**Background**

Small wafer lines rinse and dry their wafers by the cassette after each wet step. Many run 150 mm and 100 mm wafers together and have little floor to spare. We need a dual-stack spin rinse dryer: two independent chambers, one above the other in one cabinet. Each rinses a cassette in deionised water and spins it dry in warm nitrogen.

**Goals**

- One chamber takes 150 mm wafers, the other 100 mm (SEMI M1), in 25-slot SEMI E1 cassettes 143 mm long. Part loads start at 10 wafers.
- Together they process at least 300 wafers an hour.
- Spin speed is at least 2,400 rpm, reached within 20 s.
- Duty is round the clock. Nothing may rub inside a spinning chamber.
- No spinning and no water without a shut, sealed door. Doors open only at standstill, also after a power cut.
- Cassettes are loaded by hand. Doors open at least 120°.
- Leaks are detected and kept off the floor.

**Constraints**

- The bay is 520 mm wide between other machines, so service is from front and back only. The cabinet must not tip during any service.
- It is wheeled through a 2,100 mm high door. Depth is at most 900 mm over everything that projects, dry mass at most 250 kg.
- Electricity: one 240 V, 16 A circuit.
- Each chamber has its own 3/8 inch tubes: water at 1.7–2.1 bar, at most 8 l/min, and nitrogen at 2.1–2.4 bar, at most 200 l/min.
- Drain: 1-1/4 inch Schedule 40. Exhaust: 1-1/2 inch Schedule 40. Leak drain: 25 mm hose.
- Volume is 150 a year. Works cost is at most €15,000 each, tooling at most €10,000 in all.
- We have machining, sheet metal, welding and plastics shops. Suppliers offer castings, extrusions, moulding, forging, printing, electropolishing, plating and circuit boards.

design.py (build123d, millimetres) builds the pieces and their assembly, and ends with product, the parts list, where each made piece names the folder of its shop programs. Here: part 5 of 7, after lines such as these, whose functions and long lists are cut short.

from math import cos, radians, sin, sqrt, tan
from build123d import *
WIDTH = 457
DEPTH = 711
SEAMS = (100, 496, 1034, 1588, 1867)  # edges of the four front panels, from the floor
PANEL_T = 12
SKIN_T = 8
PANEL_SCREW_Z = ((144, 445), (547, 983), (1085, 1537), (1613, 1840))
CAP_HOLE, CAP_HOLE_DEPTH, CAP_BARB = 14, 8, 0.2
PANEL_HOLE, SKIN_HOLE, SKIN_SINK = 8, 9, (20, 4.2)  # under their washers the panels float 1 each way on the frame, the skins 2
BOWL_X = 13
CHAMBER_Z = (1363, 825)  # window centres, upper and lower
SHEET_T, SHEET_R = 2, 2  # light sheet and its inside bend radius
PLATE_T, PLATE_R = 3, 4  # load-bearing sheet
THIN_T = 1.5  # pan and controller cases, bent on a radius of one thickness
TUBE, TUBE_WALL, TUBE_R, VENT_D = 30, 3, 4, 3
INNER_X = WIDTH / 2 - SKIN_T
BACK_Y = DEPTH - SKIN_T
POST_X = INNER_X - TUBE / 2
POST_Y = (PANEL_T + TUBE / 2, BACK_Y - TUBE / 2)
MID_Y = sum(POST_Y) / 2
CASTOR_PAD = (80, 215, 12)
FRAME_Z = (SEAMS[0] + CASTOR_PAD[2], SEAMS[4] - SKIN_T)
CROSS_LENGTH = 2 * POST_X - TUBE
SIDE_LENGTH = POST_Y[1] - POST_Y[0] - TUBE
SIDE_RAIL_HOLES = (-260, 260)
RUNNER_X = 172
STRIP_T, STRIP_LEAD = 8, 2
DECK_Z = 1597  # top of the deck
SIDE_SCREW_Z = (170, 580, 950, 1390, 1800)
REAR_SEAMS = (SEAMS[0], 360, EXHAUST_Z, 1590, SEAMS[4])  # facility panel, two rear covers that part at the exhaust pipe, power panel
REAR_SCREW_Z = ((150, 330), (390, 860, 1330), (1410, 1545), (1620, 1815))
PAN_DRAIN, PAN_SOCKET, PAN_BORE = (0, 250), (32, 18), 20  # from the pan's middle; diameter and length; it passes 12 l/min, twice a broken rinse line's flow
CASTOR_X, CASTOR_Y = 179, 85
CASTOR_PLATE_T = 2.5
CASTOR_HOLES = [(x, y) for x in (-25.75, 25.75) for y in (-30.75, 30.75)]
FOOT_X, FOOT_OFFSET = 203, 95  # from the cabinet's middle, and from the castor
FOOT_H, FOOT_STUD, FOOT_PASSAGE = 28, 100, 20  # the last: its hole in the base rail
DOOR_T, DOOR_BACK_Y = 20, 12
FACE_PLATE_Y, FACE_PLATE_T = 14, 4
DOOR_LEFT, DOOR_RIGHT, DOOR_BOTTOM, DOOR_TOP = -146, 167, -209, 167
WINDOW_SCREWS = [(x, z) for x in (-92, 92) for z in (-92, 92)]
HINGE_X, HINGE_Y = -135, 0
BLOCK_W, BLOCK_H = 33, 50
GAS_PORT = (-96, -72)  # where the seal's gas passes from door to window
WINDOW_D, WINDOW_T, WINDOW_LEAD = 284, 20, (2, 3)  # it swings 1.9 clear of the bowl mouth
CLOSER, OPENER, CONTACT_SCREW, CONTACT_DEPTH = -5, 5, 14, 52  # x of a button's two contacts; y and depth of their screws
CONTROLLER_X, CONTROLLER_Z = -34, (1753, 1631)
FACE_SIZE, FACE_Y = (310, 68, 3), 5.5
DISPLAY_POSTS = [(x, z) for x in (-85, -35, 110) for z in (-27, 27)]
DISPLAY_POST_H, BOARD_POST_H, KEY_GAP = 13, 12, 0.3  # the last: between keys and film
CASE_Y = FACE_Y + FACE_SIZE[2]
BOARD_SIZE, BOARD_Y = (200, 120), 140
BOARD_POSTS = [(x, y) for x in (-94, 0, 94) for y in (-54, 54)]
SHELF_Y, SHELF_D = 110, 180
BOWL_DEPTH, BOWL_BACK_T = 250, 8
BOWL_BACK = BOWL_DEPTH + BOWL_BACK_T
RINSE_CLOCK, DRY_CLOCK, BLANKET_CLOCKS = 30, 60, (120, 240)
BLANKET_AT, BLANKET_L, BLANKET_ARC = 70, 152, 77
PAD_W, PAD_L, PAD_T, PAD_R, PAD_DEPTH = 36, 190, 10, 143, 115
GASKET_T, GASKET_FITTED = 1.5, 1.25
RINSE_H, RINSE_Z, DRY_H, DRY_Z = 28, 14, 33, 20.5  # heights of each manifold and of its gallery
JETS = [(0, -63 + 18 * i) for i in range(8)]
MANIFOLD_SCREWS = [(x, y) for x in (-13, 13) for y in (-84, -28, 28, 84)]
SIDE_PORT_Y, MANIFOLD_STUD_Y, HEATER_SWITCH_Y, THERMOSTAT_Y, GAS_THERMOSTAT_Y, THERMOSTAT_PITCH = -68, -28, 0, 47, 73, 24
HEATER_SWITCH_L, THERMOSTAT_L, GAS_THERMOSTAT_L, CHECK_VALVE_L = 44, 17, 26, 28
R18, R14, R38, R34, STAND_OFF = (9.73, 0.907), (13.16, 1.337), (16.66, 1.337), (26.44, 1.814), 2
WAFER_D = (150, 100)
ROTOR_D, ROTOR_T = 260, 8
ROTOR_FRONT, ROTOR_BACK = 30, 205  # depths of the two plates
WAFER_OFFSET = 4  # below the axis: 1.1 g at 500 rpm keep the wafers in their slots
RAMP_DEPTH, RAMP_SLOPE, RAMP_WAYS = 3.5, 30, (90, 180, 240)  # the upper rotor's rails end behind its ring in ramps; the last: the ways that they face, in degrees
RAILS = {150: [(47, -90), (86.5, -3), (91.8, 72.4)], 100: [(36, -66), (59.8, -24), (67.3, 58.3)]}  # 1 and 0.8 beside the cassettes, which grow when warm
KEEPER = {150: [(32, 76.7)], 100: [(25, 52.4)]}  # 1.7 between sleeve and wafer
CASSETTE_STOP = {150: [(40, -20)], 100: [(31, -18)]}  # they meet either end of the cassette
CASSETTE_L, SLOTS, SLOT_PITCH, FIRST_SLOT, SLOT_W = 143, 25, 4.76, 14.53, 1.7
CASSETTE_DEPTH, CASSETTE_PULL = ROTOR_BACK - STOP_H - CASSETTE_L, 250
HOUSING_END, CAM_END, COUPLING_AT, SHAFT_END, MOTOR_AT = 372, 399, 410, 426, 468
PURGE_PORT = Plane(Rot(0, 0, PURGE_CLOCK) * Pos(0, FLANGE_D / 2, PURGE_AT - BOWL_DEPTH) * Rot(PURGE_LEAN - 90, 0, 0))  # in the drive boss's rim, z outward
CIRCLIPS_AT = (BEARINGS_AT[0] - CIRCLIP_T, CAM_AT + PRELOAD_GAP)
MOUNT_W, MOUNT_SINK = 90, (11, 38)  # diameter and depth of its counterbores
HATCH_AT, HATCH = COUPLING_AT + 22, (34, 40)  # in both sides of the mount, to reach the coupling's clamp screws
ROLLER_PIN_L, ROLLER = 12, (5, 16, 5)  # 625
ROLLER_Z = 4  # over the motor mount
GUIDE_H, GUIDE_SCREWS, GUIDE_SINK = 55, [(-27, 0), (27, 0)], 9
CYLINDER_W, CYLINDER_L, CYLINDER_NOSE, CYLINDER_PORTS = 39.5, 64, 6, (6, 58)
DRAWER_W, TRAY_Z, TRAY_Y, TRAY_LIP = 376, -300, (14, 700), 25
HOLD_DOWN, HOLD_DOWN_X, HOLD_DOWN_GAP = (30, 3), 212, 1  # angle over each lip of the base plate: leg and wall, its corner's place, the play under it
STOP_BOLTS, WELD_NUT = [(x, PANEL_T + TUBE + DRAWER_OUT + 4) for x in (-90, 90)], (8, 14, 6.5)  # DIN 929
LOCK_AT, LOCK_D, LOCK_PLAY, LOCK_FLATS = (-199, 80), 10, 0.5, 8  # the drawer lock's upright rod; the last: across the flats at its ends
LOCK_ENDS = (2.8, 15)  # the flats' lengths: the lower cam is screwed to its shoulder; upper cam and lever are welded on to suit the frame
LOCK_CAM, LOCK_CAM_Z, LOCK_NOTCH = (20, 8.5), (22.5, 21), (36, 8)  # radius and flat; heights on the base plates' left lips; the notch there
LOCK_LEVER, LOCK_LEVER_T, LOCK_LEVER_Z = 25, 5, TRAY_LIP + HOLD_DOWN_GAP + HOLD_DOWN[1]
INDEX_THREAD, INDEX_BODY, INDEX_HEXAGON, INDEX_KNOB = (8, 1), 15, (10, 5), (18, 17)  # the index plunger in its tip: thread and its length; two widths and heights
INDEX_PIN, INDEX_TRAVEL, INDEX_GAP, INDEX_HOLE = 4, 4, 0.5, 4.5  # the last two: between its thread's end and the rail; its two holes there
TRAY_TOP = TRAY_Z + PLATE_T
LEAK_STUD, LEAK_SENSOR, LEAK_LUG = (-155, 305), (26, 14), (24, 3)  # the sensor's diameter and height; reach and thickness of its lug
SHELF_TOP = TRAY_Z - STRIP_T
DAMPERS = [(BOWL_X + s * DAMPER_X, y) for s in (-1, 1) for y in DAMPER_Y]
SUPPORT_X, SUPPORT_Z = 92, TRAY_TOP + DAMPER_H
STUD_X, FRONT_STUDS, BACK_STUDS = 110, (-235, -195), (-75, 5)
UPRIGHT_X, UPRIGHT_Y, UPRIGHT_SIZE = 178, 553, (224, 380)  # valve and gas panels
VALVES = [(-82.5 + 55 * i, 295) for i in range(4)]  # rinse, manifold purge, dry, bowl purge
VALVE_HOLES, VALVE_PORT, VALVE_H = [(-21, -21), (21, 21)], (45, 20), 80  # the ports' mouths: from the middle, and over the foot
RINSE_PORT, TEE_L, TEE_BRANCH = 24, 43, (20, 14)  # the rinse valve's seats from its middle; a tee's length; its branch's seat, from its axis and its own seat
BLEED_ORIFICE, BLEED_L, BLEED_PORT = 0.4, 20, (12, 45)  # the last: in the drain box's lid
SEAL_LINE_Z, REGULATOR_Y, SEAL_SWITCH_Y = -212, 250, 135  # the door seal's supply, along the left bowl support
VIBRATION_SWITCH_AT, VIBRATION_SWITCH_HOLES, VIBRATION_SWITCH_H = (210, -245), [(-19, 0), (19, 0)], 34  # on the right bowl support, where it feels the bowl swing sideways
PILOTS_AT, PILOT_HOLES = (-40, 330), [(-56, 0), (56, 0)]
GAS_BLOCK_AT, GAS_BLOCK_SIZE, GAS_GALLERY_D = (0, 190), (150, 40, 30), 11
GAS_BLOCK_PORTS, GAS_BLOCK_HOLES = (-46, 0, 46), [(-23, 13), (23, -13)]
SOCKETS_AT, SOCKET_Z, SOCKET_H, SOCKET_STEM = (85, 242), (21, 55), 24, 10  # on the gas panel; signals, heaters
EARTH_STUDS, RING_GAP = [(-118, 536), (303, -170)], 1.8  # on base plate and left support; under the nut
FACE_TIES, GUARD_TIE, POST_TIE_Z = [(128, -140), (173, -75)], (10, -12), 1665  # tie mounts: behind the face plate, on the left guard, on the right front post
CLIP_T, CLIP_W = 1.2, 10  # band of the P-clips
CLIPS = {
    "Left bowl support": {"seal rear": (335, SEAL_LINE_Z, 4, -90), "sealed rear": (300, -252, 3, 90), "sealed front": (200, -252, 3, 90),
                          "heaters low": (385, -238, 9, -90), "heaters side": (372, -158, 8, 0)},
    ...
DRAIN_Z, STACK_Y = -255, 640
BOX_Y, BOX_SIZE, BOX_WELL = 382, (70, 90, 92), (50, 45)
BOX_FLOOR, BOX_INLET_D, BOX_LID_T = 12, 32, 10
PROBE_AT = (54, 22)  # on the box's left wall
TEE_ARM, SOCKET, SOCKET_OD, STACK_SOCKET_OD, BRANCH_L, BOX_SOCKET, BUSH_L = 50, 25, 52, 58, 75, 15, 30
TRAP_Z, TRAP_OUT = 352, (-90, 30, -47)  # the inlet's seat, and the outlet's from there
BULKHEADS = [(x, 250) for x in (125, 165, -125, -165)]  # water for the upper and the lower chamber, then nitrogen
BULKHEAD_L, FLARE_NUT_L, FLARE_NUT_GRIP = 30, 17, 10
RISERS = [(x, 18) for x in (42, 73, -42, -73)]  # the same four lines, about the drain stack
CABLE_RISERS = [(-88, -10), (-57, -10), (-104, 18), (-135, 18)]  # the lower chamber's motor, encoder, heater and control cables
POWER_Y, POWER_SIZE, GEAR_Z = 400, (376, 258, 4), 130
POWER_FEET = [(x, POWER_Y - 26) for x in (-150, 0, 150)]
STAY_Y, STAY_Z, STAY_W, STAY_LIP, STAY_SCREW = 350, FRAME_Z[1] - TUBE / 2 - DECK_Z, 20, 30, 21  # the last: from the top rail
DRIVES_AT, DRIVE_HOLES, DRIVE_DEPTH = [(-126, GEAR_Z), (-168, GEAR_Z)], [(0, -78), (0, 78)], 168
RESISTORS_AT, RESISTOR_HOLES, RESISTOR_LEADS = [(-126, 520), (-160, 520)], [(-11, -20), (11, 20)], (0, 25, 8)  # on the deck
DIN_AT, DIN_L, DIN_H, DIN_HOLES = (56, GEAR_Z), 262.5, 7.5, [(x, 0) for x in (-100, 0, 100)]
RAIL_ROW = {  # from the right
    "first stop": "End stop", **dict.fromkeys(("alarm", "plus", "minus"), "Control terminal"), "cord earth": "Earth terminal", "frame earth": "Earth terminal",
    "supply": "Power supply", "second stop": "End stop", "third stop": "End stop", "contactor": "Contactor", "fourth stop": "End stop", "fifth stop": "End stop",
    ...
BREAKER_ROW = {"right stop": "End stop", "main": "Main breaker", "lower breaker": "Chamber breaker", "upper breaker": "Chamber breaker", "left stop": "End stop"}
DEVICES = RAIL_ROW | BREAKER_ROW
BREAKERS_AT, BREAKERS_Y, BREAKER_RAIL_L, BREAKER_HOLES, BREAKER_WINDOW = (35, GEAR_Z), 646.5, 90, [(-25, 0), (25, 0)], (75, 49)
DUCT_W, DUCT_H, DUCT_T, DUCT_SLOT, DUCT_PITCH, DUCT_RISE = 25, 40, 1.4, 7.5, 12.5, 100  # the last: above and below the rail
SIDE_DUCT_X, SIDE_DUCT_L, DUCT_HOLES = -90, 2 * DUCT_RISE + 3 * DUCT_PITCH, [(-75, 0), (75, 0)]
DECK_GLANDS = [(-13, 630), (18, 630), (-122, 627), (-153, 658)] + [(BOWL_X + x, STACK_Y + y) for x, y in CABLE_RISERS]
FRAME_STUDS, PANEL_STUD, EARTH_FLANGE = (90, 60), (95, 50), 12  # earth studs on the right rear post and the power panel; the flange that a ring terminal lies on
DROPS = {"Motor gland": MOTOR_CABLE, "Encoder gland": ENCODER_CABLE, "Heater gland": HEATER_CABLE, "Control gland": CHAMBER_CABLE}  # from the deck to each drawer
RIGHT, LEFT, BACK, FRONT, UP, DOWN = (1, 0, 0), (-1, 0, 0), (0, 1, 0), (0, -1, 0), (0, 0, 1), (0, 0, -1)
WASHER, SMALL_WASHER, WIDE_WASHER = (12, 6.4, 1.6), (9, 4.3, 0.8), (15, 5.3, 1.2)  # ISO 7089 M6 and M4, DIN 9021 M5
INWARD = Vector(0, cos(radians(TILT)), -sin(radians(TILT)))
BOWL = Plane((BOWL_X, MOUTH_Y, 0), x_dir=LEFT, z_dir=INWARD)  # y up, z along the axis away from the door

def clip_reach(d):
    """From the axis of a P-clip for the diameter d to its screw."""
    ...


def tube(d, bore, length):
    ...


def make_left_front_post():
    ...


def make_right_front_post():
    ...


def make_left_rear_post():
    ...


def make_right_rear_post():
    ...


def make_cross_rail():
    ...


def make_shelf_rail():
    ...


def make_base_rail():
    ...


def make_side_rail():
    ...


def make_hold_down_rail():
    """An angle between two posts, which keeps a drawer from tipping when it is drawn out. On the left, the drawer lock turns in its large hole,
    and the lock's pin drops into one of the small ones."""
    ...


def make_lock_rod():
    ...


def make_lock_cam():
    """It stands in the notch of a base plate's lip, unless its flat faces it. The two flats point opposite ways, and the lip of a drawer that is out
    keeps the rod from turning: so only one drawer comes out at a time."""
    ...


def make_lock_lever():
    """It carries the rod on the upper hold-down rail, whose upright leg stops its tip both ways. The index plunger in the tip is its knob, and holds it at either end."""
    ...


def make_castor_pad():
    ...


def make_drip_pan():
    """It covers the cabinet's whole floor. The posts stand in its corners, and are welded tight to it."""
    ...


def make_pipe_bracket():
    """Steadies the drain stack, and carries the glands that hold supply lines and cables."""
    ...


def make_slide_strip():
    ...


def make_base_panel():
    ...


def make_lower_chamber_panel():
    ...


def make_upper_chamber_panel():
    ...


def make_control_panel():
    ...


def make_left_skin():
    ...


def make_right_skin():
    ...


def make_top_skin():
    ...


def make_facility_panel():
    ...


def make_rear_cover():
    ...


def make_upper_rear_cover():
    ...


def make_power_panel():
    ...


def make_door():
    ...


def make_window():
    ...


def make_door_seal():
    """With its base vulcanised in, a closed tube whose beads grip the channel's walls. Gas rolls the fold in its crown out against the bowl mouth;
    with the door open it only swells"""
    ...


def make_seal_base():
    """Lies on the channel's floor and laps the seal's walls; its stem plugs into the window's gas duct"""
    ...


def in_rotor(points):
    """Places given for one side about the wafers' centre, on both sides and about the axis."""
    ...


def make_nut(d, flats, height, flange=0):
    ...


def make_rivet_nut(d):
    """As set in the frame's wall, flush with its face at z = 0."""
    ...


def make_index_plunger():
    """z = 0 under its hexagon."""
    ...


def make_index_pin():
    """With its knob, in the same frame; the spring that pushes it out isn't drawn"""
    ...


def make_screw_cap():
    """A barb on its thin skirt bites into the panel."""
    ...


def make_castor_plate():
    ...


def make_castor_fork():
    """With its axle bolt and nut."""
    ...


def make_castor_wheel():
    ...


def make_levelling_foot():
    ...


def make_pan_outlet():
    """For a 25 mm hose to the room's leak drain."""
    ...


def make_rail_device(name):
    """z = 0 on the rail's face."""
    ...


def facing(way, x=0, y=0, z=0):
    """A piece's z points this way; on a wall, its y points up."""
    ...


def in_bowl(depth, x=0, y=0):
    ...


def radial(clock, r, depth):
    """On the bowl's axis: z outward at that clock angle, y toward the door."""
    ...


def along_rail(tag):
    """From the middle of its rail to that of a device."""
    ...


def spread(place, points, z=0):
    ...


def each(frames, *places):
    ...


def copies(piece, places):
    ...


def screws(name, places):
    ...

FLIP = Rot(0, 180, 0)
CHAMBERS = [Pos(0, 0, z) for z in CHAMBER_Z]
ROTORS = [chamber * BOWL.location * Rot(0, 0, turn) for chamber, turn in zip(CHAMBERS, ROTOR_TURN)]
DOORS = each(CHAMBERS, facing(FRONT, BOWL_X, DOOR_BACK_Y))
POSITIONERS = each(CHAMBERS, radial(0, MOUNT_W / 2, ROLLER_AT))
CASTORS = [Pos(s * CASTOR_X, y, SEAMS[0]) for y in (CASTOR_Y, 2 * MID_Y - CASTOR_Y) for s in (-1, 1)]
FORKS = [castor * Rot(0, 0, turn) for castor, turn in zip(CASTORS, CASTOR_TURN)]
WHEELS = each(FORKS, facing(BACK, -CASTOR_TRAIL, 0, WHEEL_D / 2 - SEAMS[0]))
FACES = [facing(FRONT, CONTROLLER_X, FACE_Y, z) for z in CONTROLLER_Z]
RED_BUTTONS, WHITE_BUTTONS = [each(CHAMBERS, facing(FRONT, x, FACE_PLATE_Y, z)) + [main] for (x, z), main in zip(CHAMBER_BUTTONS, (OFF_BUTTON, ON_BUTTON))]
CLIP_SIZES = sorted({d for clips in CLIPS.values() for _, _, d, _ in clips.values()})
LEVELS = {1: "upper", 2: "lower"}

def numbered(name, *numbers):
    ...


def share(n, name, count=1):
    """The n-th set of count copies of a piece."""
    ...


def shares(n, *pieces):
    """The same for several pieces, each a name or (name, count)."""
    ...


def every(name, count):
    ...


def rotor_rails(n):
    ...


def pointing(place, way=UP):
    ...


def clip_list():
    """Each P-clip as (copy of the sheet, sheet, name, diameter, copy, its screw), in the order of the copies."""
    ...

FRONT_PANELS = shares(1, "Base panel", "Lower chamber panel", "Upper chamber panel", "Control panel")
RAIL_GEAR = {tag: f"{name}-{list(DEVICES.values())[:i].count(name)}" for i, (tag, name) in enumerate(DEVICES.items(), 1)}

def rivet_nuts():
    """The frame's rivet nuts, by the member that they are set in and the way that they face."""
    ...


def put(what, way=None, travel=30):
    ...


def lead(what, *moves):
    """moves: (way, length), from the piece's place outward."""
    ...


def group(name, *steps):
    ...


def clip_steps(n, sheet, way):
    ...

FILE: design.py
def frame_steps():
    return [
        put("Left front post-1"),
        put(shares(1, "Base rail", ("Side rail", 2)), BACK),
        put("Left rear post-1", BACK),
        put(every("Cross rail", 6) + every("Shelf rail", 4), RIGHT),
        put(share(2, "Side rail", 4), UP, 40),
        put("Drip pan-1", RIGHT, WIDTH),
        put(shares(1, "Right front post", "Right rear post"), RIGHT),
        put(shares(2, "Base rail", ("Side rail", 2)), RIGHT, 40),
        group("drawer lock", put("Lock rod-1"), *[put(copy, UP) for copy in shares(1, "Lock cam", "Hold down rail", "Lock lever")], put("Hold down rail-2", DOWN, 50)),
        put("@drawer lock", LEFT, 50),
        put(share(2, "Hold down rail", 2), RIGHT, 40),
        put(["Pan socket-1", "Breaker bracket-1"], DOWN),
        put(every("Pipe bracket", 2), UP),
        put("Stay stud-1", RIGHT),
        put("Stay stud-2", LEFT),
        put(numbered("Earth stud", 5, 6), LEFT),
        put(every("Castor pad", 4), DOWN),
        *[put([nut for _, out, nuts in rivet_nuts() if out == way for nut in nuts], way) for way in (FRONT, BACK, LEFT, RIGHT, UP)],
        put(numbered("Earth nut", 5, 6), LEFT),
        *[put(shares(i, "Castor plate", "Castor fork", "Castor wheel"), DOWN) for i in range(1, 5)],
        *[lead(share(i, "Castor screw", 2), (DOWN, 13), (RIGHT if i % 2 else LEFT, 50), (DOWN, 100)) for i in range(1, 9)],
        put(shares(1, ("Foot nut", 4), "Pan outlet"), DOWN),
        put(every("Levelling foot", 4), DOWN, 50),
        put(every("Slide strip", 4), FRONT, DEPTH),
        put(every("Strip screw", 8), UP),
    ]


def lock_steps():
    """The drawer lock's lower cam and its plunger go on when the lower drawer is in."""
    return [*[lead(copy, (DOWN, drop), (LEFT, 60)) for copy, drop in (("Lock cam-2", 3.2), ("Cam washer-1", 2), ("Cam screw-1", 12))],
            group("index plunger", put(shares(1, "Index plunger", "Index pin")), put("Index nut-1", DOWN)), lead("@index plunger", (UP, 35), (LEFT, 60))]


def drain_steps():
    return [
        group("lower tee", put("Drain tee-2"), put("Reducing bush-1", DOWN)),
        put("@lower tee", UP),
        put("Tail pipe-1", DOWN, 60),
        lead("Trap-1", (DOWN, 30), (FRONT, 100), (UP, 30), (FRONT, 650)),
        put("Drain branch-5", BACK),
        lead("Stack pipe-1", (UP, 520), (FRONT, 200), (UP, 800)),
        put("Drain tee-1", UP),
        put("Vent pipe-1", UP),
        put("Exhaust elbow-1", UP),
        put("Exhaust pipe-1", BACK),
        put(share(2, "Drain branch", 2), FRONT),
        put(every("Drain coupler", 2), FRONT),
        put(every("Coupler clamp", 4), FRONT, 60),
        lead(every("Riser gland", 6) + shares(3, *DROPS), (DOWN, 50), (BACK, 100)),
        put(every("Riser nut", 10), UP),
    ]


def spindle_groups(n):
    """Spindle, positioner and rotor, each built on the bench."""
    def own(*pieces):
        return shares(n, *pieces)

    title, keyed, top = LEVELS[n].title(), pointing(ROTORS[n - 1], BACK), BOWL.y_dir
    front, rear = [shares(i, "Bearing inner ring", "Bearing outer ring") for i in (2 * n - 1, 2 * n)]
    nose_key, cam_key = own(("Shaft key", 2))
    return [
        group(f"spindle {n}", put(own("Spindle shaft")), put(front, INWARD, 150), put(own("Bearing spacer"), INWARD, 135), put(own("Bearing housing"), INWARD, 160),
              put(f"Bearing circlip-{2 * n - 1}", -INWARD, 80), put(rear, INWARD, 80), put(own("Bearing wave spring"), INWARD, 65),
              put(f"Bearing circlip-{2 * n}", INWARD, 65), put(cam_key, keyed, 10), put(own("Stop cam"), INWARD, 60), put(own("Shaft nut"), INWARD),
              put(own("Coupling key"), keyed, 10), put(own("Coupling"), INWARD), put(own(("Coupling screw", 2)), pointing(ROTORS[n - 1], RIGHT)),
              put(own("Slinger"), -INWARD, 65), put(nose_key, keyed, 10)),
        group(f"clevis {n}", put(own("Positioner clevis")), put(own("Roller inner ring", "Roller outer ring"), -top), put(own("Roller pin"), INWARD)),
        group(f"positioner {n}", put(own("Cylinder body", "Cylinder rod")), put(f"@clevis {n}", -top), put(own("Positioner guide"), -top, 60),
              put(own(("Cylinder screw", 4)), top, 85), put(own("Cylinder switch"), top), put(own("Switch set screw"), INWARD)),
        *[group(f"rod {i}", put(f"Retaining rod-{i}"), put(f"Rod head-{i}", -INWARD)) for i in (2 * n - 1, 2 * n)],
        group(f"rotor {n}", put(f"{title} rotor plate-1"), put(own("Rotor hub"), INWARD), put(own(("Cassette stop", 2)) + rotor_rails(n), -INWARD),
              put(f"{title} rotor ring-1", -INWARD), put(own(("Rod sleeve", 2)), keyed, 100), *[put(f"@rod {i}", -INWARD, 200) for i in (2 * n - 1, 2 * n)],
              put(own(("Rod nut", 2)), INWARD)),
        group(f"retainer {n}", put(own("Rotor retainer")), put(own("Bolt O-ring"), -INWARD)),
    ]


def bowl_groups(n):
    def own(*pieces):
        return shares(n, *pieces)

    top, studs, nuts = BOWL.y_dir, own(("Weld stud", 8)), own(("Support nut", 8))
    rinse, dry = [radial(clock, 0, 0) for clock in (RINSE_CLOCK, DRY_CLOCK)]
    sides = [(2 * n - 1, pointing(rinse)), (2 * n, pointing(dry))]
    return [
        group(f"manifold {2 * n - 1}", put(own("Rinse manifold")), put(own(("Nozzle", len(JETS))), pointing(rinse, DOWN)), put(own("Water fitting"), INWARD),
              put(own("Block insert"), pointing(rinse)), *clip_steps(n, "Rinse manifold", pointing(rinse))),
        group(f"manifold {2 * n}", put(own("Nitrogen manifold")), put(f"Earth stud-{n + 7}", pointing(dry, RIGHT)), put(own("Gallery plug"), -INWARD),
              put(own("Cartridge heater"), INWARD, 165),
              *[put(what, pointing(dry, RIGHT)) for what in (f"Manifold elbow-{2 * n}", f"Earth nut-{n + 7}", *own("Heater pressure switch", "Gas thermostat", "Thermostat"),
                                                             own(("Thermostat screw", 2)))]),
        group(f"drain box {n}", put(own("Drain box")), put(own("Drain nipple"), -INWARD), put(own("Drain branch"), BACK), put(own("Drain box lid"), UP),
              put(own("Lid fitting"), UP), put(own("Resistivity probe"), LEFT, 45)),
        group(f"left support {n}", put(own("Left bowl support")), put(f"Earth stud-{2 * n}", LEFT)),
        group(f"bowl {n}", put(own("Bowl shell")), put(own("Mouth ring"), FRONT), put(own("Face plate"), FRONT),
              *[put(f"Manifold pad-{i}", out) for i, out in sides], put(own("Trough"), -top), put(own("Trough end"), -top), put(own("Bowl back"), INWARD),
              put(own("Drive boss", "Drain tube") + studs[4:], INWARD), put(own("Switch bracket", ("Hinge pad", 2)) + studs[:4], BACK),
              *[put(blanket, pointing(radial(clock, 0, 0))) for blanket, clock in zip(own(("Blanket heater", 2)), BLANKET_CLOCKS)],
              lead(f"@left support {n}", (BACK, 17), (LEFT, 100)), lead(own("Right bowl support"), (BACK, 17), (RIGHT, 100)),
              put(nuts[:4], BACK, 20), put(nuts[4:], INWARD, 20),
              *[put(what, out, 45) for (i, out), screw in zip(sides, ("Manifold screw", "Long manifold screw"))
                for what in (f"Manifold gasket-{i}", f"@manifold {i}", share(i, "Manifold washer", len(MANIFOLD_SCREWS)), own((screw, len(MANIFOLD_SCREWS))))],
              put(own("Shaft seal"), INWARD), put(own("Purge fitting"), pointing(BOWL.location * PURGE_PORT.location)), put(f"@spindle {n}", INWARD, 80),
              *[lead(share(i, "Housing bolt", 2), (INWARD, 25), (out, 25), (top, 220)) for i, out in ((2 * n - 1, RIGHT), (2 * n, LEFT))],
              put(own("Motor mount"), INWARD, 90), put(own(("Mount screw", 4)), INWARD, 115), put(own("Motor case", "Motor shaft"), INWARD, 40),
              put(own(("Motor screw", 4)), INWARD, 110), put(f"@positioner {n}", top), put(own(("Guide washer", 2)), top, 75), put(own(("Guide screw", 2)), top, 140),
              *[put(shares(i, what), way) for i, way in ((2 * n - 1, LEFT), (2 * n, RIGHT)) for what in ("Coupling guard", ("Guard screw", 2))],
              put(own(("Cylinder fitting", 2)) + share(2 * n, "Tie mount", 2), LEFT),
              put(own("Drain hose"), INWARD), put(own(("Hose clamp", 2)), INWARD, 100), put(f"@drain box {n}", INWARD),
              put(own("Door magnet"), FRONT), put(own("Seal fitting"), BACK), lead(own("Door switch", "Switch plunger"), (BACK, 11), (UP, 150)), put(own(("Switch screw", 2)), RIGHT),
              lead(share(2 * n - 1, "Tie mount", 2), (BACK, 10), (RIGHT, 100)), *button_steps(n),
              *[step for side, i, way in (("Left", 2 * n - 1, LEFT), ("Right", 2 * n, RIGHT))
                for step in (put(share(i, "Loom grommet", 2), way), *clip_steps(n, f"{side} bowl support", way))],
              put([f"Earth nut-{2 * n}", *own("Seal regulator", "Seal pressure switch")], LEFT), put(own(("Seal line screw", 4)), LEFT, 60),
              put(own("Vibration switch"), RIGHT), put(own(("Vibration screw", 2)), RIGHT, 60)),
    ]


def button_steps(n):
    """The red and the white button of a chamber, or of the control panel as the third."""
    return [put([f"Button barrel-{n}", f"Red button-{n}"], FRONT), put([f"Button barrel-{n + 3}", f"White button-{n}"], FRONT),
            put(numbered("Button nut", n, n + 3), BACK, 20), put(numbered("Button contacts", n, n + 3), BACK, 10)]


def drawer_steps(n):
    def own(*pieces):
        return shares(n, *pieces)

    damper_screws = own(("Damper screw", 8))
    return [
        *spindle_groups(n),
        *bowl_groups(n),
        group(f"rinse valve {n}", put(own("Rinse valve")), put(f"Valve tee-{2 * n - 1}", DOWN), put(f"Valve tee-{2 * n}", UP),
              put(own("Bleed fitting", "Check valve"), LEFT, 50), put(f"Manifold elbow-{2 * n - 1}", LEFT)),
        group(f"valves {n}", put(own("Valve panel")), put(own(("Process valve", 3)), LEFT), put(f"@rinse valve {n}", LEFT, 90), put(own(("Valve screw", 8)), LEFT, 100),
              *clip_steps(n, "Valve panel", LEFT)),
        group(f"gas block {n}", put(own("Gas block")), put(own("Gas filter", "Pressure switch"), UP),
              put(own(("Gas fitting", 3)), DOWN), put(own("Supply fitting"), FRONT), put(own("Gas panel"), LEFT, 50), put(own("Pilot bank", "Socket bracket"), RIGHT, 70),
              put(own(("Gas block screw", 2), ("Pilot bank screw", 2), ("Bracket screw", 2)), RIGHT, 80), put(own("Signal socket", "Heater socket"), UP),
              put(own(("Socket nut", 2)), DOWN, 12), *clip_steps(n, "Gas panel", RIGHT)),
        group(f"drawer {n}", put(own("Base plate")), put([f"Earth stud-{2 * n - 1}", *own(("Stop nut", 2), "Front dam", "Rear dam", "Sensor stud")], UP),
              put(own("Leak sensor"), UP), put([f"Earth nut-{2 * n - 1}", *own("Sensor nut")], UP),
              *[put(shares(i, ("Damper plate", 2), "Damper rubber"), UP) for i in range(4 * n - 3, 4 * n + 1)],
              put(damper_screws[::2], DOWN), put(f"@bowl {n}", UP), *[lead(damper_screws[k:k + 4:2], (UP, 15), (out, 100)) for k, out in ((1, LEFT), (5, RIGHT))], put(own(("Drain box screw", 2)), DOWN),
              put(f"@valves {n}", UP), put(f"@gas block {n}", UP), put(own(("Upright screw", 4)), DOWN), put(own(("Upright nut", 4)), UP, 15),
              put(own("Hub O-ring"), -INWARD, 280), put(f"@rotor {n}", -INWARD, 300), put(own("Retainer O-ring"), -INWARD, 240), put(f"@retainer {n}", -INWARD, 240),
              put(own("Rotor bolt"), -INWARD, 260)),
        put(f"@drawer {n}", FRONT, DEPTH),
        lead(own(("Stop bolt", 2)), (UP, 42), (BACK, 250)),
        *[lead(own(("Drawer bolt", 4))[i::2], (UP, 27), (out, 60)) for i, out in enumerate((FRONT, BACK))],
    ]


def controller_steps(n):
    def own(*pieces):
        return shares(n, *pieces)

    return [
        group(f"face {n}", put(own("Controller face")), put(own(("Display standoff", 6)), FRONT), put(own("Display filter"), FRONT), put(own("Keypad overlay"), FRONT),
              put(own("Rocker housing", "Rocker"), FRONT), put(own("Key switch", "Key cylinder"), FRONT), put(own("Key switch nut"), BACK),
              put(own("Display board"), BACK), put(own(("Board screw", 6)), BACK)),
        group(f"controller {n}", put(own("Controller case")), put(own(("Board standoff", 6)), DOWN), put(own("Control board"), UP, 70),
              put(share(n + 2, "Board screw", 6), UP, 70), put(f"@face {n}", FRONT), put(own(("Face screw", 2)), FRONT),
              put(own("Controller cover"), UP, 50), put(own(("Cover screw", 4)), UP)),
        put(f"@controller {n}", FRONT, 300),
        lead(own(("Case screw", 2)), (UP, 25), (BACK, 90), (UP, 280)),
    ]


def power_steps():
    return [
        group("shelf", put("Controller shelf-1"), put(share(1, "Case nut", 2), DOWN)),
        group("deck", put("Deck-1"), put(share(2, "Case nut", 2) + every("Deck nut", len(POWER_FEET)), DOWN), put("@shelf", UP),
              put(shares(1, *DROPS) + shares(2, *DROPS), DOWN),
              put(numbered("Riser nut", *range(11, 11 + len(DECK_GLANDS))) + every("Brake resistor", 2), UP), put(every("Resistor screw", 4), UP),
              *clip_steps(1, "Deck", UP), *clip_steps(1, "Controller shelf", UP)),
        lead("@deck", (UP, 30), (RIGHT, WIDTH)),
        put(every("Deck screw", 4), UP),
        put("Tie mount-9", BACK),
        *controller_steps(2),
        *controller_steps(1),
        group("power plate", put("Power plate-1"), put(shares(1, ("Motor drive", 2), "DIN rail", ("Rail duct", 2), "Side duct"), BACK), put(every("Gear screw", 13), BACK),
              *[put(RAIL_GEAR[tag], BACK) for tag in RAIL_ROW]),
        put("@power plate", UP, 280),
        put(every("Power plate screw", len(POWER_FEET)), UP),
        *[put(f"{name}-{n}", way) for n, way in ((1, RIGHT), (2, LEFT)) for name in ("Plate stay", "Stay nut")],
        put(every("Stay screw", 2), FRONT),
        *clip_steps(1, "Breaker bracket", FRONT),
        put("Breaker rail-1", BACK),
        put(numbered("Gear screw", 14, 15), BACK),
        *[put(RAIL_GEAR[tag], BACK) for tag in BREAKER_ROW],
    ]


def skin_steps():
    return [
        group("control panel", put("Control panel-1"), *button_steps(3), put("Emergency legend-1", FRONT), put(["Emergency barrel-1", "Emergency head-1"], FRONT),
              put("Emergency nut-1", BACK), put("Emergency contacts-1", BACK)),
        group("facility panel", put("Facility panel-1"), put(every("Bulkhead", 4), BACK, 40), put(every("Bulkhead nut", 4), FRONT, 40),
              put(every("Flare nut", 4), FRONT)),
        group("power panel", put("Power panel-1"), put("Earth stud-7", FRONT), put(["Fan-1", "Isolator body-1"], FRONT), put(["Isolator plate-1", "Isolator knob-1"], BACK),
              put(shares(1, ("Fan screw", 4), ("Isolator screw", 2), "Cable gland"), BACK), put(["Gland nut-1", "Earth nut-7"], FRONT),
              put("Sounder-1", BACK, 50), put("Sounder nut-1", FRONT, 50), *clip_steps(1, "Power panel", FRONT)),
        put("@facility panel", BACK, 50),
        put("@power panel", BACK, 40),
        put("@control panel", FRONT, 60),
        *[put(share(4, name, 4), FRONT) for name in ("Panel washer", "Panel screw")],
        put(every("Rear panel screw", 8), BACK),
        *[lead(cover, (BACK, 60), (UP, 260)) for cover in shares(1, ("Rail duct cover", 2), "Side duct cover")],
        put(["Rear cover-1", "Upper rear cover-1"], BACK, 50),
        *[put(numbered(name, *range(25, 35)), BACK) for name in ("Skin washer", "Skin screw")],
        put("Top skin-1", UP),
        *[put(share(6, name, 4), UP) for name in ("Skin washer", "Skin screw")],
        *[put(what, way) for n, (side, way) in enumerate((("Left", LEFT), ("Right", RIGHT)), 1)
          for what in (f"{side} skin-1", share(n, "Skin washer", 10), share(n, "Skin screw", 10))],
        put(FRONT_PANELS[:3], FRONT),
        put(every("Panel washer", 12), FRONT),
        put(every("Panel screw", 12), FRONT),
        put(every("Screw cap", 16), FRONT),
    ]


def door_steps(n):
    """The load goes in, then the door is hung."""
    def own(*pieces):
        return shares(n, *pieces)

    title = LEVELS[n].title()
    return [
        group(f"load {n}", put(f"{title} cassette-1"), put(every(f"{title} wafer", SLOTS), pointing(ROTORS[n - 1], BACK), 150)),
        put(f"@load {n}", -INWARD, CASSETTE_PULL),
        group(f"upper hinge {n}", put(own("Upper hinge block")), put(share(2 * n - 1, "Hinge sleeve", 2), FRONT), put(own("Upper hinge pin"), DOWN)),
        group(f"lower hinge {n}", put(own("Lower hinge block")), put(share(2 * n, "Hinge sleeve", 2), FRONT),
              *[put(own(name), UP) for name in ("Tail O-ring", "Tail washer", "Hinge insert", "Lower hinge pin", "Jam nut", "Pin O-ring")], put(own("Hinge O-ring"), BACK)),
        group(f"seal {n}", put(own("Seal base")), put(own("Door seal"), BACK)),
        group(f"door {n}", put(own("Door")), put(own("Duct plug"), LEFT), put(own("Handle"), RIGHT, 45), put(own(("Handle screw", 4), "Window O-ring", "Magnet striker"), BACK),
              put(own("Window"), BACK), put(own(("Window screw", 4)), FRONT, 35), put(f"@seal {n}", BACK),
              put(f"@upper hinge {n}", UP, 80), put(f"@lower hinge {n}", DOWN, 80)),
        put(f"@door {n}", FRONT, 50),
        put(own(("Hinge screw", 4)), FRONT),
    ]


# Tubes and wiring

CORE_COLOURS = ["white", "brown", "green", "yellow", "grey", "pink", "blue", "red", "black", "violet", "grey-pink", "red-blue",
                "white-green", "brown-green", "white-yellow", "yellow-brown", "white-grey", "grey-brown", "white-pink"]  # DIN 47100
WIRED = "Rear panel screw-1"  # the cabinet is plumbed and wired after this step, before its skins go on
THREADED = {"fitted_in_place": True}  # an end that is made up after the cable has been threaded


def end(copy, place, at=(0, 0, 0), way=UP, by="fitting", **more):
    """Where a tube or wire ends on a copy that stands at place; at and way are in the piece's coordinates."""
    return {"on": copy, "by": by, "at": (place * Pos(at)).position, "out": pointing(place, way), **more}


def hold(copy, place, height, way=BACK):
    return {"by": copy, "at": (place * Pos(0, 0, height)).position, "along": pointing(place, way)}


def cable(kind, first, last, cores=()):
    return {"kind": kind[0], "d": kind[1], "from": first, "to": last, **({"cores": cores} if cores else {})}


def pin_to_pin(nets, amps, colours=CORE_COLOURS):
    return [[net, str(pin), str(pin), colour, 0 if net == "PE" else amps] for pin, (net, colour) in enumerate(zip(nets, colours), 1)]


def single(name, kind, after, first, *way, cores=()):
    """One tube or cable from an end, by free lengths, points and holds, to the last end."""
    *between, last = way
    return {"name": name, "after": after, "ends": {"a": first, "b": last}, "holds": {item["by"]: item for item in between if isinstance(item, dict)},
            "runs": [["a", *[item["by"] if isinstance(item, dict) else item for item in between], "b"]], "cables": [cable(kind, "a", "b", cores)]}


def pins(copy, place, by, way, **points):
    """An end with a terminal of its own for each wire."""
    middle = sum(map(Vector, points.values()), Vector()) / len(points)
    return end(copy, place, middle, way, by, pins={pin: (place * Pos(at)).position for pin, at in points.items()})


def contact(copy, place, x):
    return pins(copy, place, "ferrule", DOWN, a=(x, -CONTACT_SCREW, -CONTACT_DEPTH), b=(x, CONTACT_SCREW, -CONTACT_DEPTH))


def loom(name, after, ends, holds, runs, wires=(), cables=()):
    """A run is (from, free length, points ..., to), or that under "via"; of the holds, those that the runs name are taken."""
    named = [item for run in runs for item in (run["via"] if isinstance(run, dict) else run) if isinstance(item, str)]
    return {"name": name, "after": after, "ends": ends, "holds": {key: item for key, item in holds.items() if key in named}, "runs": runs,
            "wires": list(wires), "cables": list(cables)}


def sleeved(*run):
    return {"via": run, "cover": "braid"}


def sheathed(*run):
    return {"via": run, "cover": "sleeve"}


def tied(*run):
    return {"via": run, "cover": "ties"}


def dressed(*run):
    """Bent by hand along its points, and cut to suit."""
    return {"via": run, "dressed": True}


# Pins of a drawer's signal socket, and of its plug on the control board
PILOT_NETS = ["SEAL", "POSITIONER", "BOWL_PURGE", "DRY", "MANIFOLD_PURGE", "RINSE"]
SWITCH_NETS = ["START", "STOP", "DOOR", "PRESSURE", "RETRACTED", "SEALED", "TRAY_DRY"]
PROBE_NETS = ["CELL_A", "CELL_B", "WATER_TEMP", "GND"]
CHAMBER_PINS = {net: pin for pin, net in enumerate(["+24V_COILS", *PILOT_NETS, "+24V_SENSE", *SWITCH_NETS, *PROBE_NETS], 1)}
# The controllers' other plugs, from pin 1
HEAT_NETS = ["GAS_HEAT", "BOWL_HEAT"]
POWER_NETS = ["+24V", "GND", "+24V_COILS", *HEAT_NETS, "ALARM"]
DRIVE_NETS = ["SPEED", "GND", "ENABLE", "+24V_SENSE", "READY", "TACHO", "DOOR", "SEALED", "STANDSTILL"]
FACE_NETS = ["+24V_FUSED", "+24V_ON", "PROGRAM", "GND"]
KEY_NETS = ["KEY_BACK", "KEY_NEXT", "KEY_LESS", "KEY_MORE"]
RIBBON_NETS = ["+5V", "GND", "CLOCK", "DATA", "LOAD", *KEY_NETS, "GND"]


if __name__ == "__main__":
    sides = (-1, 1)
    rail_levels = (FRAME_Z[0] + TUBE / 2, DECK_Z - SHEET_T - TUBE / 2, FRAME_Z[1] - TUBE / 2)
    rail_start = POST_Y[0] + TUBE / 2
    over_end, over_side = Rot(0, 0, 180), Pos(0, 0, CASTOR_PAD[2]) * FLIP
    pads = [castor * lie for castor, lie in zip(CASTORS, (over_side, Pos(), over_end, over_end * over_side))]
    feet = each([Pos(0, MID_Y), Pos(0, MID_Y) * over_end], *[Pos(s * FOOT_X, CASTOR_Y + FOOT_OFFSET - MID_Y) for s in sides])
    pan = Pos(0, MID_Y, FRAME_Z[0] + TUBE)
    pan_drain = pan * Pos(*PAN_DRAIN) * FLIP
    strips = each(CHAMBERS, *[Pos(s * RUNNER_X, MID_Y, SHELF_TOP) for s in sides])
    panel_screws = [facing(FRONT, s * POST_X, 0, z) for panel in PANEL_SCREW_Z for z in panel for s in sides]
    rail_holes = [(s * POST_X, MID_Y + y) for s in sides for y in SIDE_RAIL_HOLES]
    skin_screws = ([facing(way, way[0] * WIDTH / 2, y, z) for way in (LEFT, RIGHT) for y in POST_Y for z in SIDE_SCREW_Z] + spread(Pos(), rail_holes, SEAMS[4])
                   + [facing(BACK, s * POST_X, DEPTH, z) for z in REAR_SCREW_Z[1] + REAR_SCREW_Z[2] for s in sides])
    rear_screws = [facing(BACK, s * POST_X, BACK_Y + SHEET_T, z) for z in REAR_SCREW_Z[0] + REAR_SCREW_Z[3] for s in sides]
    strip_holes = each(strips, *[Pos(0, y) for y in SIDE_RAIL_HOLES])
    drawer_holes = each(CHAMBERS, *[Pos(s * RUNNER_X, y, SHELF_TOP) for s in sides for y in POST_Y])
    bulkheads = [facing(BACK, x, BACK_Y + SHEET_T, z) for x, z in BULKHEADS]

    tees = each(CHAMBERS, Pos(BOWL_X, STACK_Y, DRAIN_Z))
    trap = Pos(BOWL_X, STACK_Y, TRAP_Z)
    seat = TEE_ARM - SOCKET
    couplers = each(tees, facing(FRONT, 0, 26 - seat - BRANCH_L))
    boxes = each(CHAMBERS, Pos(BOWL_X, BOX_Y, TRAY_TOP))
    branches = each(boxes, facing(BACK, 0, BOX_SIZE[1] - BOX_SOCKET, DRAIN_Z - TRAY_TOP)) + each(tees, facing(FRONT, 0, -seat)) + [trap * facing(BACK, *TRAP_OUT)]
    hold_downs = [facing(way, way[1] * HOLD_DOWN_X, MID_Y - way[1] * SIDE_LENGTH / 2, z + TRAY_Z + TRAY_LIP + HOLD_DOWN_GAP) for way in (FRONT, BACK) for z in CHAMBER_Z]
    lock_cams = [chamber * Pos(*LOCK_AT, TRAY_Z + z) * turn for chamber, z, turn in zip(CHAMBERS, LOCK_CAM_Z, (Pos(), over_end))]
    lock_lever = CHAMBERS[0] * Pos(*LOCK_AT, TRAY_Z + LOCK_LEVER_Z)
    index_plunger = lock_lever * Pos(0, -LOCK_LEVER, INDEX_GAP + INDEX_BODY)
    leak_sensors = each(CHAMBERS, Pos(*LEAK_STUD, TRAY_TOP))
    stop_nuts = each(CHAMBERS, *spread(Pos(), STOP_BOLTS, TRAY_TOP))
    dampers = each(CHAMBERS, *spread(Pos(), DAMPERS, TRAY_TOP))
    face_back = FACE_PLATE_Y + FACE_PLATE_T
    studs = each(CHAMBERS, *[facing(BACK, BOWL_X + s * STUD_X, face_back, z) for s in sides for z in FRONT_STUDS],
                 *[in_bowl(BOWL_BACK, s * STUD_X, v) for s in sides for v in BACK_STUDS])
    manifold_pads = each(CHAMBERS, *[radial(clock, PAD_R, PAD_DEPTH) for clock in (RINSE_CLOCK, DRY_CLOCK)])
    manifolds = each(manifold_pads, Pos(0, 0, PAD_T + GASKET_FITTED))
    rinse, dry = manifolds[::2], manifolds[1::2]
    water_ports, cartridges = [each(bars, facing(FRONT, 0, -PAD_L / 2, z)) for bars, z in ((rinse, RINSE_Z), (dry, DRY_Z))]
    dry_flanks = each(dry, Pos(PAD_W / 2, 0, DRY_Z) * Rot(0, 90, 0))
    manifold_tops = [bar * Pos(0, 0, height) for bar, height in zip(manifolds, (RINSE_H, DRY_H) * 2)]
    heater_switches, thermostats, gas_thermostats = [each(dry_flanks, Pos(0, y)) for y in (HEATER_SWITCH_Y, THERMOSTAT_Y, GAS_THERMOSTAT_Y)]
    circlips = each(CHAMBERS, *[in_bowl(depth) * over_end for depth in CIRCLIPS_AT])  # gaps downward, to leave the gutter open
    motors = each(CHAMBERS, in_bowl(MOTOR_AT) * FLIP)
    guards = each(CHAMBERS, *[in_bowl(HATCH_AT) * facing((-s, 0, 0), -s * MOUNT_W / 2) for s in sides])
    cylinders = each(POSITIONERS, Pos(0, 0, GUIDE_H))
    rollers = each(POSITIONERS, facing(BACK, 0, -ROLLER[2] / 2, ROLLER_Z))
    valve_panels = each(CHAMBERS, facing(LEFT, UPRIGHT_X, UPRIGHT_Y, TRAY_TOP))
    gas_panels = each(CHAMBERS, facing(RIGHT, -UPRIGHT_X, UPRIGHT_Y, TRAY_TOP))
    uprights = [panel for pair in zip(valve_panels, gas_panels) for panel in pair]
    valves = each(valve_panels, *spread(Pos(), VALVES, PLATE_T))
    rinse_valves, gas_valves = valves[::len(VALVES)], each(valve_panels, *spread(Pos(), VALVES[1:], PLATE_T))
    valve_tees = each(rinse_valves, *[facing((0, s, 0), 0, s * RINSE_PORT, VALVE_PORT[1]) for s in sides])
    tee_branches = each(valve_tees, facing(BACK, 0, *TEE_BRANCH) * over_end)
    bleeds, check_valves = tee_branches[::2], tee_branches[1::2]  # before the rinse valve's seat, and right behind it, so that the purge clears the whole line
    elbows = [elbow for pair in zip(each(check_valves, Pos(0, 0, CHECK_VALVE_L)), each(dry_flanks, Pos(0, SIDE_PORT_Y))) for elbow in pair]
    pilot_banks = each(gas_panels, Pos(*PILOTS_AT, PLATE_T))
    gas_blocks = each(gas_panels, Pos(*GAS_BLOCK_AT, PLATE_T))
    above, below = [[facing(way, x, way[1] * GAS_BLOCK_SIZE[1] / 2, GAS_BLOCK_SIZE[2] / 2) for x in GAS_BLOCK_PORTS] for way in (BACK, FRONT)]
    upper_blocks = each(CHAMBERS, facing(FRONT, HINGE_X, FACE_PLATE_Y, DOOR_TOP - BLOCK_H / 2))
    lower_blocks = each(CHAMBERS, facing(FRONT, HINGE_X, FACE_PLATE_Y, DOOR_BOTTOM + BLOCK_H / 2))
    hinge_blocks = [hinge for pair in zip(upper_blocks, lower_blocks) for hinge in pair]
    lower_pins = each(CHAMBERS, Pos(HINGE_X, HINGE_Y, DOOR_BOTTOM + BLOCK_H))
    purge_ports = each(CHAMBERS, in_bowl(BOWL_DEPTH) * PURGE_PORT.location)
    door_seals = each(DOORS, Plane((0, 0, -WINDOW_T / 2), x_dir=GAS_PORT, z_dir=UP).location)
    seal_ports = each(lower_blocks, FLIP * Pos(0, 0, FACE_PLATE_T))
    cylinder_ports = each(cylinders, *[facing(RIGHT, CYLINDER_W / 2, 0, z) for z in CYLINDER_PORTS])
    gas_ports, filters = each(gas_blocks, *below), each(gas_blocks, above[2])
    supply_ports = each(gas_blocks, facing(LEFT, -GAS_BLOCK_SIZE[0] / 2, 0, GAS_BLOCK_SIZE[2] / 2))
    left_webs, right_webs = each(CHAMBERS, facing(RIGHT, BOWL_X - SUPPORT_X - PLATE_T)), each(CHAMBERS, facing(RIGHT, BOWL_X + SUPPORT_X))
    regulators, seal_switches = [each(left_webs, Pos(y, SEAL_LINE_Z) * FLIP) for y in (REGULATOR_Y, SEAL_SWITCH_Y)]
    vibration_switches = each(right_webs, Pos(*VIBRATION_SWITCH_AT, PLATE_T))
    webs = [web for pair in zip(left_webs, right_webs) for web in pair]
    shelf, deck, power_panel = Pos(CONTROLLER_X, SHELF_Y, DECK_Z), Pos(0, 0, DECK_Z), facing(BACK, 0, BACK_Y, REAR_SEAMS[3])
    breaker_rail = facing(BACK, BREAKERS_AT[0], BREAKERS_Y, DECK_Z + BREAKERS_AT[1])
    breaker_bracket = breaker_rail * Pos(0, 0, -PLATE_T)
    under, over = Rot(180, 0, 0), Pos(0, 0, PLATE_T)
    sheets = {"Left bowl support": (left_webs, under), "Right bowl support": (right_webs, over), "Valve panel": (valve_panels, over), "Gas panel": (gas_panels, over),
              "Rinse manifold": (rinse, Pos(0, 0, RINSE_H)), "Controller shelf": ([shelf], Pos(0, 0, CONTROLLER_Z[0] - CONTROLLER_Z[1])),
              "Deck": ([deck], Pos()), "Power panel": ([power_panel], under), "Breaker bracket": ([breaker_bracket], under)}
    clips, clip_screw_places, held = {d: [] for d in CLIP_SIZES}, [], {n: {} for n in LEVELS}
    for n, sheet, name, d, copy, _ in clip_list():
        (x, y, _, way), (places, side) = CLIPS[sheet][name], sheets[sheet]
        clips[d].append(places[n - 1] * Pos(x, y) * Rot(0, 0, way) * side)
        clip_screw_places.append(clips[d][-1] * Pos(clip_reach(d), 0, 2 * CLIP_T))
        held[n][name] = hold(copy, clips[d][-1], d / 2 + CLIP_T)
    earth_studs = each(CHAMBERS, Pos(*EARTH_STUDS[0], TRAY_TOP), facing(LEFT, BOWL_X - SUPPORT_X - PLATE_T, *EARTH_STUDS[1]))
    earth_studs += [facing(LEFT, POST_X - TUBE / 2, POST_Y[1], DECK_Z + z) for z in FRAME_STUDS] + [facing(FRONT, PANEL_STUD[0], BACK_Y, DECK_Z + PANEL_STUD[1])]
    earth_studs += each(dry_flanks, Pos(0, MANIFOLD_STUD_Y))
    tie_mounts = [place for chamber, cylinder, guard in zip(CHAMBERS, cylinders, guards[::2]) for place in (
        *[chamber * facing(BACK, x, face_back, z) for x, z in FACE_TIES], cylinder * facing(RIGHT, CYLINDER_W / 2, 0, CYLINDER_L / 2), guard * Pos(*GUARD_TIE, THIN_T))]
    tie_mounts.append(facing(BACK, POST_X, rail_start, POST_TIE_Z))
    socket_brackets = each(gas_panels, Pos(*SOCKETS_AT, PLATE_T))
    sockets = each(socket_brackets, *[facing(BACK, 0, 0, z) for z in SOCKET_Z])
    blankets = each(CHAMBERS, *[in_bowl(BLANKET_AT) * Rot(0, 0, clock) for clock in BLANKET_CLOCKS])
    pressure_switches = each(gas_blocks, above[0])
    lid_ports = each(boxes, Pos(*BLEED_PORT, BOX_SIZE[2] + BOX_LID_T))
    probes = each(boxes, facing(LEFT, -BOX_SIZE[0] / 2, *PROBE_AT))
    brackets = each(CHAMBERS, Pos(BOWL_X, STACK_Y, SHELF_TOP))
    risers = [each(brackets[i % 2:][::-1], Pos(*at) * FLIP) for i, at in enumerate(RISERS)]  # each line's glands, from below
    deck_glands, bracket_glands = each(spread(deck, DECK_GLANDS, -SHEET_T), FLIP), each(spread(brackets[0], CABLE_RISERS), FLIP)
    glands = {"Riser gland": sum(risers, [])} | {name: (deck_glands + bracket_glands)[i::len(DROPS)] for i, name in enumerate(DROPS)}
    flare_nuts = each(bulkheads, FLIP * Pos(0, 0, BULKHEAD_L - FLARE_NUT_GRIP))
    loads = each(ROTORS, Pos(0, -WAFER_OFFSET, CASSETTE_DEPTH))
    wafer_slots = [Pos(0, 0, FIRST_SLOT + i * SLOT_PITCH + SLOT_W / 2) * Rot(0, 0, 180 * i) for i in range(SLOTS)]  # the flats lie either way
    keepers, stops = [[place for rotor, size in zip(ROTORS, WAFER_D) for place in spread(rotor, in_rotor(table[size]))] for table in (KEEPER, CASSETTE_STOP)]
    upper_rails, lower_rails = [spread(rotor, in_rotor(RAILS[size]), ROTOR_FRONT) for rotor, size in zip(ROTORS, WAFER_D)]
    ramps = [Pos(0, 0, ROTOR_T) * Rot(0, 0, turn) for way in RAMP_WAYS for turn in (180 - way, way)]
    buttons = RED_BUTTONS + WHITE_BUTTONS
    cases = [Pos(CONTROLLER_X, CASE_Y, z - FACE_SIZE[1] / 2) for z in CONTROLLER_Z]
    display_posts = each(FACES, *[post * FLIP for post in spread(Pos(), DISPLAY_POSTS, -KEY_GAP)])
    board_posts = each(cases, *spread(Pos(0, BOARD_Y), BOARD_POSTS))
    *drives, din_rail, side_duct = [facing(BACK, x, POWER_Y, DECK_Z + z) for x, z in (*DRIVES_AT, DIN_AT, (SIDE_DUCT_X, GEAR_Z))]
    ducts = spread(din_rail, [(0, -DUCT_RISE), (0, DUCT_RISE)]) + [side_duct * Rot(0, 0, -90)]
    resistors = spread(deck, RESISTORS_AT)
    stays = [deck * Plane((s * CROSS_LENGTH / 2, STAY_Y, STAY_Z), x_dir=BACK, z_dir=(-s, 0, 0)).location for s in sides]
    gear_screws = each(drives, *spread(Pos(), DRIVE_HOLES, 3)) + spread(din_rail, DIN_HOLES, 1) + each(ducts, *spread(Pos(), DUCT_HOLES, DUCT_T))
    gear_screws += spread(breaker_rail, BREAKER_HOLES, 1)
    devices = {tag: (breaker_rail if tag in BREAKER_ROW else din_rail) * Pos(along_rail(tag), 0, DIN_H) for tag in DEVICES}

    def gear(name):
        return copies(make_rail_device(name), [place for tag, place in devices.items() if DEVICES[tag] == name])

    assembly = Compound(children=[
        Pos(-POST_X, POST_Y[0], FRAME_Z[0]) * make_left_front_post(),  # Left front post-1
        Pos(POST_X, POST_Y[0], FRAME_Z[0]) * make_right_front_post(),  # Right front post-1
        Pos(-POST_X, POST_Y[1], FRAME_Z[0]) * make_left_rear_post(),  # Left rear post-1
        Pos(POST_X, POST_Y[1], FRAME_Z[0]) * make_right_rear_post(),  # Right rear post-1
        *copies(make_cross_rail(), [facing(RIGHT, -CROSS_LENGTH / 2, y, z) for y in POST_Y for z in rail_levels]),  # Cross rail
        *copies(make_shelf_rail(), [facing(RIGHT, -CROSS_LENGTH / 2, y, z + SHELF_TOP - TUBE / 2) for y in POST_Y for z in CHAMBER_Z]),  # Shelf rail
        *copies(make_base_rail(), [facing(BACK, s * POST_X, rail_start, rail_levels[0]) for s in sides]),  # Base rail
        *copies(make_side_rail(), [facing(BACK, s * POST_X, rail_start, z) for s in sides for z in rail_levels[1:]]),  # Side rail
        *copies(make_side_rail(), each(CHAMBERS, *[facing(BACK, s * RUNNER_X, rail_start, SHELF_TOP - TUBE / 2) for s in sides])),  # Side rail
        *copies(make_hold_down_rail(), hold_downs),  # Hold down rail
        lock_cams[1] * Pos(0, 0, PLATE_T - LOCK_ENDS[0]) * make_lock_rod(),  # Lock rod-1
        *copies(make_lock_cam(), lock_cams),  # Lock cam
        lock_lever * make_lock_lever(),  # Lock lever-1
        index_plunger * make_index_plunger(),  # Index plunger-1
        index_plunger * make_index_pin(),  # Index pin-1
        lock_lever * Pos(0, -LOCK_LEVER, LOCK_LEVER_T) * make_nut(8, 13, 4),  # Index nut-1
        lock_cams[1] * FLIP * tube(*WIDE_WASHER),  # Cam washer-1
        *screws("Cam screw", [lock_cams[1] * FLIP * Pos(0, 0, WIDE_WASHER[2])]),  # Cam screw
        *copies(make_rivet_nut(6), each(panel_screws, Pos(0, 0, -PANEL_T)) + drawer_holes),  # Rivet nut M6
        *copies(make_rivet_nut(5), each(skin_screws, Pos(0, 0, -SKIN_T)) + each(rear_screws + spread(deck, rail_holes), Pos(0, 0, -SHEET_T)) + strip_holes),  # Rivet nut M5
        *copies(make_castor_pad(), pads),  # Castor pad
        pan * make_drip_pan(),  # Drip pan-1
        pan_drain * tube(PAN_SOCKET[0], R34[0], PAN_SOCKET[1]),  # Pan socket-1
        pan_drain * Pos(0, 0, PAN_SOCKET[1]) * make_pan_outlet(),  # Pan outlet-1
        *copies(make_pipe_bracket(), brackets),  # Pipe bracket
        *copies(make_slide_strip(), strips),  # Slide strip
        *screws("Strip screw", each(strip_holes, Pos(0, 0, STRIP_T))),  # Strip screw
        *copies(make_castor_plate(), CASTORS),  # Castor plate
        *copies(make_castor_fork(), FORKS),  # Castor fork
        *copies(make_castor_wheel(), WHEELS),  # Castor wheel
        *screws("Castor screw", each(CASTORS, *spread(FLIP, CASTOR_HOLES, CASTOR_PLATE_T))),  # Castor screw
        *copies(make_levelling_foot(), each(feet, Pos(0, 0, FOOT_H))),  # Levelling foot
        *copies(make_nut(12, 18, 10.8), each(feet, Pos(0, 0, SEAMS[0]) * FLIP)),  # Foot nut

        facing(FRONT, 0, PANEL_T, SEAMS[0]) * make_base_panel(),  # Base panel-1
        facing(FRONT, 0, PANEL_T, SEAMS[1]) * make_lower_chamber_panel(),  # Lower chamber panel-1
        facing(FRONT, 0, PANEL_T, SEAMS[2]) * make_upper_chamber_panel(),  # Upper chamber panel-1
        facing(FRONT, 0, PANEL_T, SEAMS[3]) * make_control_panel(),  # Control panel-1
        *copies(tube(*WASHER), each(panel_screws, Pos(0, 0, -CAP_HOLE_DEPTH))),  # Panel washer
        *screws("Panel screw", each(panel_screws, Pos(0, 0, WASHER[2] - CAP_HOLE_DEPTH))),  # Panel screw
        *copies(make_screw_cap(), panel_screws),  # Screw cap
        facing(LEFT, -INNER_X, 0, SEAMS[0]) * make_left_skin(),  # Left skin-1
        facing(RIGHT, INNER_X, 0, SEAMS[0]) * make_right_skin(),  # Right skin-1
        Pos(0, MID_Y, FRAME_Z[1]) * make_top_skin(),  # Top skin-1
        facing(BACK, 0, BACK_Y, REAR_SEAMS[0]) * make_facility_panel(),  # Facility panel-1
        facing(BACK, 0, BACK_Y, REAR_SEAMS[1]) * make_rear_cover(),  # Rear cover-1
        facing(BACK, 0, BACK_Y, REAR_SEAMS[2]) * make_upper_rear_cover(),  # Upper rear cover-1
        power_panel * make_power_panel(),  # Power panel-1
        *copies(tube(*WIDE_WASHER), each(skin_screws, Pos(0, 0, -SKIN_SINK[1]))),  # Skin washer
        *screws("Skin screw", each(skin_screws, Pos(0, 0, WIDE_WASHER[2] - SKIN_SINK[1]))),  # Skin screw
        *screws("Rear panel screw", rear_screws),  # Rear panel screw

        *copies(make_door(), DOORS),  # Door
        *copies(make_window(), DOORS),  # Window
        *screws("Window screw", each(DOORS, *spread(Pos(), WINDOW_SCREWS, DOOR_T))),  # Window screw
        *copies(make_door_seal(), door_seals),  # Door seal
        *copies(make_seal_base(), door_seals),  # Seal base
